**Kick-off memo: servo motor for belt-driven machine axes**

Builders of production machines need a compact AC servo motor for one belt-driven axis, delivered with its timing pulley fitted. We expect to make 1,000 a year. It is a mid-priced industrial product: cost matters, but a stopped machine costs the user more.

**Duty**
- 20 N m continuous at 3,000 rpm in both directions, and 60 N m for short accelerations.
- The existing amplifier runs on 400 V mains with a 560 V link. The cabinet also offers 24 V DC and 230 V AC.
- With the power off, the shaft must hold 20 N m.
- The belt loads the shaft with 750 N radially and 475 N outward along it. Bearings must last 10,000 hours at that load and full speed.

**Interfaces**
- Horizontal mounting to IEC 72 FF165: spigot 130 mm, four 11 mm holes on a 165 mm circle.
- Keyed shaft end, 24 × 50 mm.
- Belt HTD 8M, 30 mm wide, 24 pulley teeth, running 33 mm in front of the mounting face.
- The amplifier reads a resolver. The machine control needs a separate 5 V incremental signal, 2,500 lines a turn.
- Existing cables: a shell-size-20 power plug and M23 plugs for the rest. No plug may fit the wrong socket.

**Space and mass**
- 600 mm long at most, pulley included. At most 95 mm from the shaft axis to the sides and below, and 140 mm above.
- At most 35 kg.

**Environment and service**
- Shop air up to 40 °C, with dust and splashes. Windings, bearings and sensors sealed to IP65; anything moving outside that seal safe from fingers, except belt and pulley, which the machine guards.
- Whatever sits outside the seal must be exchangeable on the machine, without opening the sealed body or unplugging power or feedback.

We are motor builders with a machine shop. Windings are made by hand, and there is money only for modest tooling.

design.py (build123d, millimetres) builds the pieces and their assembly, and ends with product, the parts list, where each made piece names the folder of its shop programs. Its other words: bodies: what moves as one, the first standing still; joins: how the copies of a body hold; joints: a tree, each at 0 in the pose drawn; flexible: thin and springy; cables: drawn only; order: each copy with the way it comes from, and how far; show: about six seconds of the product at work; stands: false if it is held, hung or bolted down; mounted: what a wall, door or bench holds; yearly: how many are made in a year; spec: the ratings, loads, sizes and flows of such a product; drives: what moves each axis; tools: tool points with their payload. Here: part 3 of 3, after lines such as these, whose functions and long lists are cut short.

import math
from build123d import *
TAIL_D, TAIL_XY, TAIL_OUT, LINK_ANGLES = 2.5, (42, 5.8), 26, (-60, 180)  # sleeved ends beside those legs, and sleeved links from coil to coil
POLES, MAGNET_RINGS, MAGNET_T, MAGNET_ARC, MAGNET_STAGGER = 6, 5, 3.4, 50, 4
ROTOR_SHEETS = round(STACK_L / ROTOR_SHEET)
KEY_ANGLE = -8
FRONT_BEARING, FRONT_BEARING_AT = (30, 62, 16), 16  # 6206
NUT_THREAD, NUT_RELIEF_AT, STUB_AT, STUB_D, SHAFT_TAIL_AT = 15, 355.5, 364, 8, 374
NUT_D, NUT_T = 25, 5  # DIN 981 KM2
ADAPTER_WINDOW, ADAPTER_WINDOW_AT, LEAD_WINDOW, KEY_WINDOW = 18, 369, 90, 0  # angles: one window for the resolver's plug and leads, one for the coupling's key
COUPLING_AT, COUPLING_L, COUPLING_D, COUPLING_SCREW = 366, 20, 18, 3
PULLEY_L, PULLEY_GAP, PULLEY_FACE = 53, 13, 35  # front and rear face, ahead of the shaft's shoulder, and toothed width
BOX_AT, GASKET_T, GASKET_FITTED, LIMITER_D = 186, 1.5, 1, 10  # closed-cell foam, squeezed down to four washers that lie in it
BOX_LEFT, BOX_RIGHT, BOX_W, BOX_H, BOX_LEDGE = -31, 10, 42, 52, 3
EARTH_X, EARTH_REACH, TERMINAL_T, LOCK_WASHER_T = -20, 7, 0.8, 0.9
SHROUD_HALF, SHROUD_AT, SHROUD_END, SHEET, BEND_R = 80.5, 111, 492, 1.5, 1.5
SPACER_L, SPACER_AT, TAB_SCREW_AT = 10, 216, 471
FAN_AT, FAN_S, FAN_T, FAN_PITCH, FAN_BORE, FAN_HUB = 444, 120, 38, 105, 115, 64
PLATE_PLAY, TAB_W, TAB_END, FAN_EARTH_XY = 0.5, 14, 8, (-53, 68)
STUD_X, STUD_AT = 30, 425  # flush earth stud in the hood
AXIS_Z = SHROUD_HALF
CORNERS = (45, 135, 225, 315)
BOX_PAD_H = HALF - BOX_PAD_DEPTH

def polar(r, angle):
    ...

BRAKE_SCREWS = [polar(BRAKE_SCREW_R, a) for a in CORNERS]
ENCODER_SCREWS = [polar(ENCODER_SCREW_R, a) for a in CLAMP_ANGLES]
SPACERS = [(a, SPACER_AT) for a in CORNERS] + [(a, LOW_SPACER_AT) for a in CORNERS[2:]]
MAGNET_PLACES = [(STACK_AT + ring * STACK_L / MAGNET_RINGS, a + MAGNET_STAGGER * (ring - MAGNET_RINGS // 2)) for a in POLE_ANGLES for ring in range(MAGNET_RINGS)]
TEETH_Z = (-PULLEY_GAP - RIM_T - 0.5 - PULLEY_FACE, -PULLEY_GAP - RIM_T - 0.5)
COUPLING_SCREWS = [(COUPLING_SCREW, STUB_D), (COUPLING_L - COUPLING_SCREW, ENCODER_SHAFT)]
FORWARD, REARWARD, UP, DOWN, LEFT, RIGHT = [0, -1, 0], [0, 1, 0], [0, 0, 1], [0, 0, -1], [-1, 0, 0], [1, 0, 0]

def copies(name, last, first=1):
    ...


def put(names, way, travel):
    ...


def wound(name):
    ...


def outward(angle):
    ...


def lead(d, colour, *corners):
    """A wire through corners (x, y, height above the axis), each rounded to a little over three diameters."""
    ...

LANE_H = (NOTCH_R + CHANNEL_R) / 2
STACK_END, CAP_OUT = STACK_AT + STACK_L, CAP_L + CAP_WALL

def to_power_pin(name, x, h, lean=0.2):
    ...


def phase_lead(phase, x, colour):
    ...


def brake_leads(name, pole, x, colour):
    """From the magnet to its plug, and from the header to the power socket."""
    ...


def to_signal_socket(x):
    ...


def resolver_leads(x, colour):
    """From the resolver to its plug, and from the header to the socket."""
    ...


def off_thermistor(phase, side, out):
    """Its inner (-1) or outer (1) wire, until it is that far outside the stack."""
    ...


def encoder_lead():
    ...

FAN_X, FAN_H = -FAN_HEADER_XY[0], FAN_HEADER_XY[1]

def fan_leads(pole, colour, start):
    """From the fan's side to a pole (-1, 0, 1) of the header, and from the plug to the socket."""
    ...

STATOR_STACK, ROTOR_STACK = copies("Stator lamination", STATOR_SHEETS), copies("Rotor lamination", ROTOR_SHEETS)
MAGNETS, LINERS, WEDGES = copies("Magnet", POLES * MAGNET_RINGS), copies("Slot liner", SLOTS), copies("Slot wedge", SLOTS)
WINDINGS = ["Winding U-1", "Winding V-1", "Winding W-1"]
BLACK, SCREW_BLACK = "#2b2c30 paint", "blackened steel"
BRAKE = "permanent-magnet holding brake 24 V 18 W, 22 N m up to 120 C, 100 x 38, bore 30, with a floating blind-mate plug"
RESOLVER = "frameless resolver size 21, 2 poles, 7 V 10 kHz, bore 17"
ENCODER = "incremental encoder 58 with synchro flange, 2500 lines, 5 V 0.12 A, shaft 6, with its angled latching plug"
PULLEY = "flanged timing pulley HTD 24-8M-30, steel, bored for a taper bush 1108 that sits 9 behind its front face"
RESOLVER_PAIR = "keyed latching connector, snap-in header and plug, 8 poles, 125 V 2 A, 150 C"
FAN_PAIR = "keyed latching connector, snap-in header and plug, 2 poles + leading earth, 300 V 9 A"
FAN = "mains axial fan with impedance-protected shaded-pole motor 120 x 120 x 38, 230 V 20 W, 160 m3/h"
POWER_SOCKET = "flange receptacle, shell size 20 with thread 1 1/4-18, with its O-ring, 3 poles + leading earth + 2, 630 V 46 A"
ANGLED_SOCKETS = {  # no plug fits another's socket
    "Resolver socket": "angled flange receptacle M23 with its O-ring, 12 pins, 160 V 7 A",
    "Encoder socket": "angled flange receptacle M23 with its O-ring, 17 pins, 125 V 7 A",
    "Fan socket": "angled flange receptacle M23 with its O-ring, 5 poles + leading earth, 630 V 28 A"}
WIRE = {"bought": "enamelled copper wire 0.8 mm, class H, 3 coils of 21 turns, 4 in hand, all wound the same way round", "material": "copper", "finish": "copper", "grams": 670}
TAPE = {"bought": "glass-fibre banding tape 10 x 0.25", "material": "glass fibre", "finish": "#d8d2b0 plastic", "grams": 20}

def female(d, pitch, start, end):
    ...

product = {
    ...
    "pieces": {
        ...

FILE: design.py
        "Shroud tray": {"folder": "shroud_tray", "material": "steel DC01", "finish": BLACK},
        "Fan plate": {"folder": "fan_plate", "material": "galvanised steel DX51D", "finish": "zinc steel"},
        "Grille": {"folder": "grille", "material": "steel DC01", "finish": BLACK},
        "Winding U": WIRE,
        "Winding V": WIRE,
        "Winding W": WIRE,
        "Slot liner": {"bought": "aramid slot liner 0.3, creased", "material": "aramid paper", "finish": "#efe6c8 plastic", "grams": 2},
        "Slot wedge": {"bought": "glass-epoxy slot wedge 7 x 1.2", "material": "glass fibre", "finish": "#b9b070 plastic", "grams": 2},
        "Phase separator": {"bought": "aramid phase paper 0.3, creased and notched", "material": "aramid paper", "finish": "#efe6c8 plastic", "grams": 1.3},
        "Head bandage": {"bought": "glass-fibre lacing tape 10 x 0.15, in two layers", "material": "glass fibre", "finish": "#d8d2b0 plastic", "grams": 4},
        "Port liner": {"bought": "aramid paper strip 7.5 x 0.3", "material": "aramid paper", "finish": "#efe6c8 plastic", "grams": 0.2},
        "Star splice": {"bought": "copper splice for 3 x 2.5 mm2 in a glass-silicone sleeve 0.8, 4 kV", "material": "copper", "finish": "black plastic", "grams": 3},
        "Thermistor": {"bought": "PTC thermistor 155 C, DIN 44081, bead and leads in a double sleeve, reinforced insulation 4 kV", "material": "ceramic", "finish": "blue plastic", "grams": 0.3},
        "Magnet": {"bought": "samarium-cobalt arc magnet 50 degrees, 40 x 3.4, Sm2Co17, Br 1.05 T", "material": "samarium-cobalt", "finish": "nickel", "grams": 32},
        "Inner bandage": TAPE,
        "Outer bandage": TAPE,
        "Front bearing inner": {"bought": "deep-groove ball bearing 6206-2Z, 30 x 62 x 16", "material": "bearing steel 100Cr6", "finish": "bright steel", "grams": 60},
        "Front bearing outer": {"bought": "deep-groove ball bearing 6206-2Z, 30 x 62 x 16", "material": "bearing steel 100Cr6", "finish": "bright steel", "grams": 140},
        "Rear bearing inner": {"bought": "deep-groove ball bearing 6205-2Z, 25 x 52 x 15", "material": "bearing steel 100Cr6", "finish": "bright steel", "grams": 40},
        "Rear bearing outer": {"bought": "deep-groove ball bearing 6205-2Z, 25 x 52 x 15", "material": "bearing steel 100Cr6", "finish": "bright steel", "grams": 90},
        "Front circlip": {"bought": "shaft circlip DIN 471 30 x 1.5, groove 28.6 x 1.6", "material": "spring steel", "finish": "blackened spring steel", "grams": 3.2, "flexible": True},
        "Rear circlip": {"bought": "shaft circlip DIN 471 25 x 1.2, groove 23.9 x 1.3", "material": "spring steel", "finish": "blackened spring steel", "grams": 1.9, "flexible": True},
        "Wave spring": {"bought": "wave spring washer for bearing 6205, 51.6 x 43.5 x 0.6, 100 N", "material": "spring steel", "finish": "bright steel", "grams": 2.85, "flexible": True},
        "Shaft seal": {"bought": "rotary shaft seal 30 x 47 x 7, type A, FKM", "material": "rubber FKM", "finish": "black rubber", "grams": 16},
        "O-ring": {"bought": "ORING 124x2", "material": "rubber FKM"},
        "Lid O-ring": {"bought": "ORING 24x1.5", "material": "rubber FKM"},
        "Base O-ring": {"bought": "ORING 17x1.5", "material": "rubber FKM"},
        "Sealing ring": {"bought": "flat sealing ring DIN 7603 5 x 9 x 1, copper, for M5", "material": "copper", "finish": "copper", "grams": 0.38},
        "Gasket washer": {"bought": "ISO7089 M5"},
        "Lock washer": {"bought": "spring lock washer M4, DIN 127 B, 4.1 x 7.6 x 0.9", "material": "spring steel", "finish": "zinc steel", "grams": 0.2},
        "Toothed washer": {"bought": "serrated lock washer M5, DIN 6798 A, 5.1 x 9 x 0.6", "material": "spring steel", "finish": "black zinc steel", "grams": 0.2},
        "Earth stud": {"bought": "STUD M4x10", "finish": BLACK},
        "Earth nut": {"bought": "ISO4032 M4"},
        "Brake magnet": {"bought": BRAKE, "material": "steel", "finish": "zinc steel", "grams": 1100, "threads": [female(5, 0.8, (*p, 0), (*p, 11)) for p in BRAKE_SCREWS]},
        "Brake armature": {"bought": BRAKE, "material": "steel", "finish": "steel", "grams": 480},
        "Brake plug": {"bought": BRAKE, "material": "PA46", "finish": "black plastic", "grams": 1},
        "Brake header": {"bought": "keyed blind-mate snap-in header, 2 poles, 125 V 5 A, 150 C", "material": "PA46", "finish": "black plastic", "grams": 1.5},
        "Resolver header": {"bought": RESOLVER_PAIR, "material": "PA46", "finish": "black plastic", "grams": 1.5},
        "Resolver plug": {"bought": RESOLVER_PAIR, "material": "PA46", "finish": "black plastic", "grams": 1},
        "Encoder plug": {"bought": ENCODER, "material": "PA46", "finish": "black plastic", "grams": 2},
        "Fan header": {"bought": FAN_PAIR, "material": "PA6 V0", "finish": "white plastic", "grams": 1.5},
        "Fan plug": {"bought": FAN_PAIR, "material": "PA6 V0", "finish": "white plastic", "grams": 2},
        "Pulley": {"bought": PULLEY, "material": "steel C45", "finish": "blackened steel", "grams": 380},
        "Taper bush": {"bought": "taper bush 1108, bore 24 with keyway, with its two screws 1/4 x 1/2 inch", "material": "cast iron", "finish": "blackened steel", "grams": 95},
        "Pulley flange": {"bought": PULLEY, "material": "steel C45", "finish": "blackened steel", "grams": 19},
        "Resolver stator": {"bought": RESOLVER, "material": "steel", "finish": "steel", "grams": 120},
        "Resolver rotor": {"bought": RESOLVER, "material": "steel", "finish": "copper", "grams": 60},
        "Resolver nut": {"bought": "slotted ring nut DIN 981 KM2, M15x1, 25 x 5", "material": "steel", "finish": "steel", "grams": 11, "threads": [female(NUT_THREAD, 1, (0, 0, 0), (0, 0, NUT_T))]},
        "Encoder body": {"bought": ENCODER, "material": "aluminium", "finish": "aluminium", "grams": 270, "threads": [female(4, 0.7, (*p, 0), (*p, 8)) for p in ENCODER_SCREWS]},
        "Encoder shaft": {"bought": ENCODER, "material": "stainless steel", "finish": "bright steel", "grams": 6},
        "Coupling": {"bought": "bellows coupling 18 x 20, bores 8 and 6", "material": "stainless steel", "finish": "bright steel", "grams": 15,
                     "threads": [female(3, 0.5, (*polar(COUPLING_D / 2, KEY_WINDOW), z), (*polar(d / 2, KEY_WINDOW), z)) for z, d in COUPLING_SCREWS]},
        "Fan frame": {"bought": FAN, "material": "die-cast aluminium", "finish": "black paint", "grams": 341},
        "Fan rotor": {"bought": FAN, "material": "steel hub with PA6 blades", "finish": "dark grey plastic", "grams": 209},
        "Power socket": {"bought": POWER_SOCKET, "material": "aluminium", "finish": "#a7a48c steel", "grams": 30},
        "Power socket flange": {"bought": POWER_SOCKET, "material": "aluminium", "finish": BLACK, "grams": 8},
        "Power socket insert": {"bought": POWER_SOCKET, "material": "PBT-GF30 V0 with brass pins", "finish": "dark grey plastic", "grams": 15},
        **{name: {"bought": unit, "material": "zinc", "finish": BLACK, "grams": 55} for name, unit in ANGLED_SOCKETS.items()},
        **{f"{name} mouth": {"bought": unit, "material": "brass", "finish": "#a7a48c steel", "grams": 15} for name, unit in ANGLED_SOCKETS.items()},
        "Earth terminal": {"bought": "angled crimp ring terminal M4, 1.5-2.5 mm2", "material": "copper, tinned", "finish": "tin", "grams": 0.9},
        "Port bush": {"bought": "insulating cable bush 14 x 16", "material": "PA6", "finish": "black plastic", "grams": 0.6},
        "Cover bush": {"bought": "insulating cable bush 14 x 19", "material": "PA6", "finish": "black plastic", "grams": 0.7},
        "Spacer": {"bought": "male-female hexagon standoff M4 x 10 + 8, 7 across flats", "material": "steel", "finish": "zinc steel", "grams": 3.3,
                   "threads": [{"male": True, "d": 4, "pitch": 0.7, "from": [0, 0, 0], "to": [0, 0, -8]}, female(4, 0.7, (0, 0, SPACER_L), (0, 0, SPACER_L - 8))]},
        "Pulley key": {"bought": "parallel key DIN6885 A 8 x 7 x 40, steel C45", "material": "steel C45", "finish": "steel", "grams": 16.8},
        "Brake key": {"bought": "parallel key DIN6885 A 8 x 7 x 25, steel C45", "material": "steel C45", "finish": "steel", "grams": 10.2},
        "Resolver key": {"bought": "parallel key DIN6885 A 3 x 3 x 10, steel C45", "material": "steel C45", "finish": "steel", "grams": 0.7},
        "Clamp washer": {"bought": "large washer ISO 7093 M4, 12 x 1", "material": "steel", "finish": "zinc steel", "grams": 0.8},
        "Dowel": {"bought": "ISO2338 4x14"},
        "Shield screw": {"bought": "ISO4762 M6x20", "finish": SCREW_BLACK},
        "Brake screw": {"bought": "ISO4762 M5x30", "finish": "#5a2226 paint"},
        "Box screw": {"bought": "ISO4762 M5x16", "finish": SCREW_BLACK},
        "Cover screw": {"bought": "ISO4762 M4x12", "finish": SCREW_BLACK},
        "Sensor screw": {"bought": "ISO4762 M4x10"},
        "Earth screw": {"bought": "ISO4762 M4x8"},
        "Fan screw": {"bought": "ISO4762 M4x45"},
        "Socket screw": {"bought": "ISO4762 M2.5x16", "finish": SCREW_BLACK},
        "Lid screw": {"bought": "ISO4762 M3x16", "finish": SCREW_BLACK},
        "Power socket screw": {"bought": "ISO4762 M3x10", "finish": SCREW_BLACK},
        "Fan socket screw": {"bought": "ISO4762 M2.5x6", "finish": SCREW_BLACK},
        "Shroud screw": {"bought": "ISO7380 M4x6", "finish": SCREW_BLACK},
        "Coupling screw": {"bought": "ISO4026 M3x5"},
        "Clinch nut": {"bought": "CLINCH M4"},
        "Socket nut": {"bought": "CLINCH M2.5"},
    },
    "bodies": {
        "frame": ["Front shield-1"],
        "rotor": ["Shaft-1", *ROTOR_STACK, *MAGNETS, *copies("Balancing plate", 2), "Inner bandage-1", "Outer bandage-1", "Front bearing inner-1", "Rear bearing inner-1", "Front circlip-1", "Rear circlip-1",
                  "Brake armature-1", "Brake key-1", "Resolver rotor-1", "Resolver key-1", "Resolver nut-1", "Coupling-1", *copies("Coupling screw", 2), "Encoder shaft-1",
                  "Pulley-1", *copies("Pulley flange", 2), "Pulley key-1", "Taper bush-1"],
        "impeller": ["Fan rotor-1"],
    },
    "joins": [
        # The stator's sheets are bonded by their varnish to one packet, which is shrunk into the housing; impregnating resin holds all that lies in the slots.
        *[[a, b, "glue"] for a, b in zip(STATOR_STACK, STATOR_STACK[1:])],
        *[[sheet, "Housing-1", "press"] for sheet in STATOR_STACK],
        *[[name, STATOR_STACK[0], "glue"] for name in LINERS],  # each liner sticks to every sheet
        *[[name, WINDINGS[(2 - slot) % 3], "glue"] for slot, name in enumerate(LINERS)], *[[wedge, liner, "glue"] for wedge, liner in zip(WEDGES, LINERS)],
        *[[name, WINDINGS[k // 2], "glue"] for k, name in enumerate(copies("Phase separator", 4))],
        *[[name, WINDINGS[0], "glue"] for name in copies("Head bandage", 2)], *[[f"End cap-{k}", f"Head bandage-{k}", "glue"] for k in (1, 2)],
        *[[winding, f"Thermistor-{k + 1}", "glue"] for k, winding in enumerate(WINDINGS)],
        *[[winding, "Star splice-1", "solder"] for winding in WINDINGS],
        *[[a, b, "glue"] for a, b in zip(ROTOR_STACK, ROTOR_STACK[1:])],
        *[[name, "Shaft-1", "press"] for name in ROTOR_STACK + copies("Balancing plate", 2) + ["Front bearing inner-1", "Rear bearing inner-1", "Taper bush-1"]],
        ["Taper bush-1", "Pulley-1", "press"],  # its screws wedge it between pulley and shaft
        *[[name, ROTOR_STACK[int((k % MAGNET_RINGS + 0.5) * ROTOR_SHEETS / MAGNET_RINGS)], "glue"] for k, name in enumerate(MAGNETS)],  # each magnet sticks to all the sheets under it
        ["Inner bandage-1", "Magnet-1", "glue"], ["Outer bandage-1", "Inner bandage-1", "glue"],  # the tape sticks to every magnet
        ["Front circlip-1", "Shaft-1", "snap"], ["Rear circlip-1", "Shaft-1", "snap"],
        ["Brake header-1", "End cap-1", "snap"], ["Resolver header-1", "End cap-2", "snap"], ["Fan header-1", "Fan plate-1", "snap"],
        ["Shaft seal-1", "Front shield-1", "press"],  # the seal's rubber case is sold oversize, and drawn as fitted
        ["Port liner-1", "Housing-1", "glue"], ["Port bush-1", "Resolver base-1", "glue"], ["Cover bush-1", "Socket base-1", "glue"],
        *[[name, "Housing-1", "press"] for name in copies("Dowel", 2)],
        *[[f"{name} mouth-1", f"{name}-1", "press"] for name in ANGLED_SOCKETS], ["Brake plug-1", "Brake magnet-1", "glue"],  # as sold
        # Thread glue locks what turns. The screws of box, lid, power socket and earth terminals carry the earth, and go in dry; the others get it too and aren't listed
        ["Resolver nut-1", "Shaft-1", "glue"], *[[name, "Coupling-1", "glue"] for name in copies("Coupling screw", 2)],
        ["Shroud hood-1", "Shroud tray-1", "weld"],  # TIG, butt seams along both sides
        *[[name, "Shroud hood-1", "press"] for name in [*copies("Socket nut", 4), "Earth stud-1"]],
        *[[name, "Fan plate-1", "press"] for name in copies("Clinch nut", 9)],
        *[[name, "Grille-1", "press"] for name in copies("Clinch nut", 11, 10)],
    ],
    "joints": [
        {"name": "shaft", "type": "hinge", "on": "frame", "moves": "rotor", "at": [0, FRONT_BEARING_AT + FRONT_BEARING[2] / 2, AXIS_Z], "axis": REARWARD},
        {"name": "fan", "type": "hinge", "on": "frame", "moves": "impeller", "at": [0, FAN_AT, AXIS_Z], "axis": REARWARD},
    ],
    "drives": [
        {"joint": "shaft", "by": ["Winding U-1", "Magnet-1"], "rated": 20, "peak": 60, "speed": 18000, "brake": True},
        {"joint": "fan", "by": ["Fan frame-1", "Fan rotor-1"], "rated": 0.02, "peak": 0.03, "speed": 16200},
    ],
    "tools": [{"on": "Pulley-1", "at": [0, sum(TEETH_Z) / 2, AXIS_Z], "payload_kg": 75}],
    # Supplies, all from the amplifier's cabinet, whose stop button removes the torque and drops the brake's 24 V:
    #   inverter, 560 V link, 14 A rated and 42 A peak -> power socket U, V, W -> three sleeved 2.5 mm2 leads -> each phase's start, three coils, finish -> star splice
    #   earth pin -> earth terminal 1 on the housing's bare pad; housing -> four screws with toothed washers -> box -> bare milled faces -> lid and power socket
    #   brake output, 24 V 0.75 A -> power socket's two small pins -> two 0.5 mm2 leads -> brake header in the front cap -> plug on the brake magnet
    #   resolver input, 7 V 10 kHz 0.05 A -> resolver socket -> three shielded pairs (excitation, sine, cosine) -> resolver header in the rear cap -> plug -> resolver stator
    #   thermistor input, 2.5 V -> resolver socket -> three PTC thermistors in series, with reinforced insulation all the way
    #   encoder input, 5 V 0.12 A -> encoder socket -> shielded cable of 12 cores -> encoder plug -> encoder
    #   fan contactor, 230 V 0.13 A, fused with 0.5 A in the cabinet -> fan socket -> fan plug -> fan header -> fan and earth terminal 2 on its plate; earth pin -> earth terminal 3 on the hood
    # The leads are crimped to the pins inside the angled sockets, and are drawn only as far as their flanges
    "cables": [
        phase_lead("U", 4.2, "black"), phase_lead("V", 1.1, "brown"), phase_lead("W", -2, "grey"),
        *brake_leads("brake+", -2, -6.3, "red"), *brake_leads("brake-", 2, -4.5, "blue"),
        lead(3, "green", *to_power_pin("earth", EARTH_X + EARTH_REACH, BOX_PAD_H + 7, 0)),
        *resolver_leads(-2.1, "red"), *resolver_leads(0, "yellow"), *resolver_leads(2.1, "blue"),
        lead(1.4, "white", *off_thermistor("U", 1, TAIL_OUT), (4.5, STACK_END + TAIL_OUT, LANE_H), *to_signal_socket(4.5)),
        lead(1.4, "white", *off_thermistor("U", -1, 20), *off_thermistor("V", -1, 20)[::-1]),
        lead(1.4, "white", *off_thermistor("V", 1, TAIL_OUT), *off_thermistor("W", -1, TAIL_OUT)[::-1]),
        lead(1.4, "white", *off_thermistor("W", 1, TAIL_OUT), (-4.5, STACK_END + TAIL_OUT, LANE_H), *to_signal_socket(-4.5)),
        encoder_lead(),
        *fan_leads(-1, "brown", [(0, FAN_AT + 12, FAN_S / 2), (0, FAN_AT + 12, FAN_H)]), *fan_leads(0, "blue", [(0, FAN_AT + 15, FAN_S / 2), (0, FAN_AT + 15, FAN_H)]),
        *fan_leads(1, "green", [(-FAN_EARTH_XY[0] - EARTH_REACH, FAN_AT + out, FAN_H) for out in (7, 15)]),
        lead(2, "green", (EARTH_REACH - STUD_X, STUD_AT, SHROUD_HALF - SHEET - 7), (EARTH_REACH - STUD_X, STUD_AT, 64), (-3, STUD_AT, 64), (-3, STUD_AT, SHROUD_HALF)),
    ],
    "order": [
        {"put": ["Housing-1"]},
        {"group": "stator", "steps": [
            {"put": STATOR_STACK[:1]}, *[put(name, REARWARD, 5) for name in STATOR_STACK[1:]], put(LINERS, REARWARD, 210),
            wound("Winding U-1"), put("Phase separator-1", FORWARD, 30), put("Phase separator-2", REARWARD, 15),
            wound("Winding V-1"), put("Phase separator-3", FORWARD, 30), put("Phase separator-4", REARWARD, 15), wound("Winding W-1"), put(WEDGES, REARWARD, 240),
            put("Star splice-1", FORWARD, 10), put(copies("Thermistor", 3), REARWARD, 30), wound("Head bandage-1"), wound("Head bandage-2")]},
        put("@stator", FORWARD, 290), put("Port liner-1", UP, 15),  # the housing is at 200 C; the leads lie in the packet's notch, and are lifted out through the ports

        # Each cap brings its header and that one's leads, which are laid in the channel while both ends of the housing are open.
        {"group": "front cap", "steps": [{"put": ["End cap-1"]}, put("Brake header-1", FORWARD, 10)]}, put("@front cap", FORWARD, 60),
        {"group": "rear cap", "steps": [{"put": ["End cap-2"]}, put("Resolver header-1", REARWARD, 10)]}, put("@rear cap", REARWARD, 50),
        put("Dowel-1", FORWARD, 15), put("Dowel-2", REARWARD, 15),
        {"group": "core", "steps": [{"put": ROTOR_STACK[:1]}, *[put(name, REARWARD, 5) for name in ROTOR_STACK[1:]]]},  # stacked on a mandrel and bonded to one packet
        {"group": "rotor", "steps": [
            {"put": ["Shaft-1"]}, *[put(name, REARWARD, 290) for name in ("Balancing plate-1", "@core", "Balancing plate-2")],  # each slides on at 180 C, the core straight from its bonding oven
            *[put(name, outward(KEY_ANGLE + a), 15) for name, (_, a) in zip(MAGNETS, MAGNET_PLACES)],
            wound("Inner bandage-1"), wound("Outer bandage-1"),
            put("Brake key-1", outward(KEY_ANGLE), 15), put("Brake armature-1", FORWARD, 125), put(["Brake magnet-1", "Brake plug-1"], FORWARD, 120), put("Bearing retainer-1", FORWARD, 95),
            put(["Front bearing inner-1", "Front bearing outer-1"], FORWARD, 90), put("Front circlip-1", FORWARD, 70),
            put(["Rear bearing inner-1", "Rear bearing outer-1"], REARWARD, 60), put("Rear circlip-1", REARWARD, 45),
            put("Front shield-1", FORWARD, 120), put(copies("Sealing ring", 4), FORWARD, 25), put(copies("Brake screw", 4), FORWARD, 40), put("Shaft seal-1", FORWARD, 65), put("O-ring-1", REARWARD, 320)]},
        put("@rotor", FORWARD, 330), put(copies("Shield screw", 4), FORWARD, 75),  # register and dowel lead the brake's plug into its header
        {"group": "rear end", "steps": [{"put": ["Rear shield-1"]}, put("Wave spring-1", FORWARD, 25), put("O-ring-2", FORWARD, 30), put("O-ring-3", REARWARD, 15)]},
        put("@rear end", REARWARD, 65), put(copies("Shield screw", 8, 5), REARWARD, 30),
        put("Resolver key-1", outward(KEY_ANGLE), 5) | {"path": [[5 * v for v in outward(KEY_ANGLE)], [0, 35, 0]]},
        put(["Resolver rotor-1", "Resolver stator-1"], REARWARD, 40), put("Resolver nut-1", REARWARD, 20),
        put(copies("Clamp washer", 3), REARWARD, 20), put(copies("Sensor screw", 3), REARWARD, 25),
        {"group": "encoder", "steps": [
            {"put": ["Encoder body-1", "Encoder shaft-1"]}, put("Coupling-1", FORWARD, 15), put("Coupling screw-2", outward(KEY_WINDOW), 15), put("Encoder adapter-1", FORWARD, 35), put(copies("Sensor screw", 9, 7), FORWARD, 50)]},
        put("@encoder", REARWARD, 30), put(copies("Sensor screw", 6, 4), REARWARD, 85), put("Coupling screw-1", outward(KEY_WINDOW), 70),
        put("Resolver plug-1", REARWARD, 15), put("Encoder plug-1", UP, 15),  # the encoder's plug hangs on the cover's cable, and goes in before the cover goes on
        {"group": "encoder base", "steps": [{"put": ["Socket base-1"]}, put("Cover bush-1", DOWN, 20), put("Base O-ring-2", DOWN, 20)]},
        {"group": "cover", "steps": [{"put": ["Sensor cover-1"]}, put("@encoder base", UP, 25), put(["Encoder socket-1", "Encoder socket mouth-1"], UP, 20), put(copies("Socket screw", 8, 5), UP, 50)]},
        put("@cover", REARWARD, 85), put(copies("Cover screw", 4), REARWARD, 95),
        {"group": "resolver base", "steps": [{"put": ["Resolver base-1"]}, put("Port bush-1", DOWN, 20), put("Base O-ring-1", DOWN, 20)]},
        put("@resolver base", UP, 25), put(["Resolver socket-1", "Resolver socket mouth-1"], UP, 20), put(copies("Socket screw", 4), UP, 50),
        put("Earth terminal-1", UP, 10), put("Lock washer-1", UP, 10), put("Earth screw-1", UP, 15),
        put("Box gasket-1", UP, 15), put(copies("Gasket washer", 4), UP, 10), put("Power box-1", UP, 15), put(copies("Toothed washer", 4), UP, 50), put(copies("Box screw", 4), UP, 65),
        put(["Power socket-1", "Power socket flange-1", "Power socket insert-1"], LEFT, 15), put(copies("Power socket screw", 4), LEFT, 35),
        {"group": "lid", "steps": [{"put": ["Box lid-1"]}, put("Lid O-ring-1", LEFT, 10)]}, put("@lid", RIGHT, 25), put(copies("Lid screw", 2), RIGHT, 30),
        *[put(f"Spacer-{k + 1}", outward(a), 15) for k, (a, _) in enumerate(SPACERS)],
        {"group": "fan unit", "steps": [
            {"put": ["Fan plate-1"]}, *[put(f"Clinch nut-{k + 1}", outward(a + 180), 10) for k, a in enumerate(CORNERS)], put(copies("Clinch nut", 9, 5), FORWARD, 10),
            put("Fan header-1", FORWARD, 10), put("Earth terminal-2", REARWARD, 10), put("Lock washer-2", REARWARD, 10), put("Earth screw-2", REARWARD, 15),
            put(["Fan frame-1", "Fan rotor-1"], REARWARD, 45), put(copies("Lock washer", 7, 4), REARWARD, 10), put(copies("Fan screw", 4), REARWARD, 50)]},
        {"group": "guard", "steps": [{"put": ["Grille-1"]}, put("Clinch nut-10", RIGHT, 10), put("Clinch nut-11", LEFT, 10)]},
        # The shroud is finished on the bench, where the fan's plug is reached from its open front; it goes on and comes off with no lead to the motor.
        {"group": "shroud", "steps": [
            {"put": ["Shroud hood-1"]}, put(copies("Socket nut", 4), DOWN, 10), put("Earth stud-1", UP, 15), put("Shroud tray-1", DOWN, 20),
            put(["Fan socket-1", "Fan socket mouth-1"], UP, 20), put(copies("Fan socket screw", 4), UP, 40),
            *[{"put": [name], "path": [[0, 0, -12], [0, 80, 0]]} for name in ("Earth terminal-3", "Lock washer-3", "Earth nut-1")],
            put("@fan unit", REARWARD, 65), *[put(f"Shroud screw-{len(SPACERS) + k + 1}", outward(a), 15) for k, a in enumerate(CORNERS)], put("Fan plug-1", FORWARD, 340),
            put("@guard", REARWARD, 35), put("Shroud screw-11", LEFT, 15), put("Shroud screw-12", RIGHT, 15)]},
        put("@shroud", REARWARD, 330), *[put(f"Shroud screw-{k + 1}", outward(a), 15) for k, (a, _) in enumerate(SPACERS)],
        put("Pulley key-1", outward(KEY_ANGLE), 15),
        {"group": "pulley", "steps": [{"put": ["Pulley-1", *copies("Pulley flange", 2)]}, put("Taper bush-1", FORWARD, 30)]},
        put("@pulley", FORWARD, 60),  # it slides on with the bush loose, and is set with a gauge before the bush's screws are tightened
    ],
    "show": [
        {"move": {"shaft": 90, "fan": 720}, "seconds": 1},
        {"move": {"shaft": 1170, "fan": 2880}, "seconds": 3, "steady": True},
        {"move": {"shaft": 900, "fan": 3600}, "seconds": 1},
        {"move": {"shaft": 1080, "fan": 4320}, "seconds": 1},
    ],
    "stands": False,
    "mounted": ["Front shield-1"],
    "spec": {
        "size": [2 * (SHROUD_HALF + 2.2), SHROUD_END + PULLEY_L, AXIS_Z + BOX_PAD_H + GASKET_FITTED + BOX_H],
        "volts": 400,
        "ip": 65,  # of the motor's body; the fan under the shroud is only safe from fingers
        "grams": 29000,
        "mates": [["Front shield-1", "PCD 165"]],
        "loads": [{"on": "Pulley-1", "newtons": 750, "way": DOWN, "at": [0, sum(TEETH_Z) / 2, AXIS_Z]}, {"joint": "shaft", "newton_metres": 60},
                  {"on": "Pulley-1", "newtons": 475, "way": FORWARD, "at": [0, sum(TEETH_Z) / 2, AXIS_Z]}],
    },
}
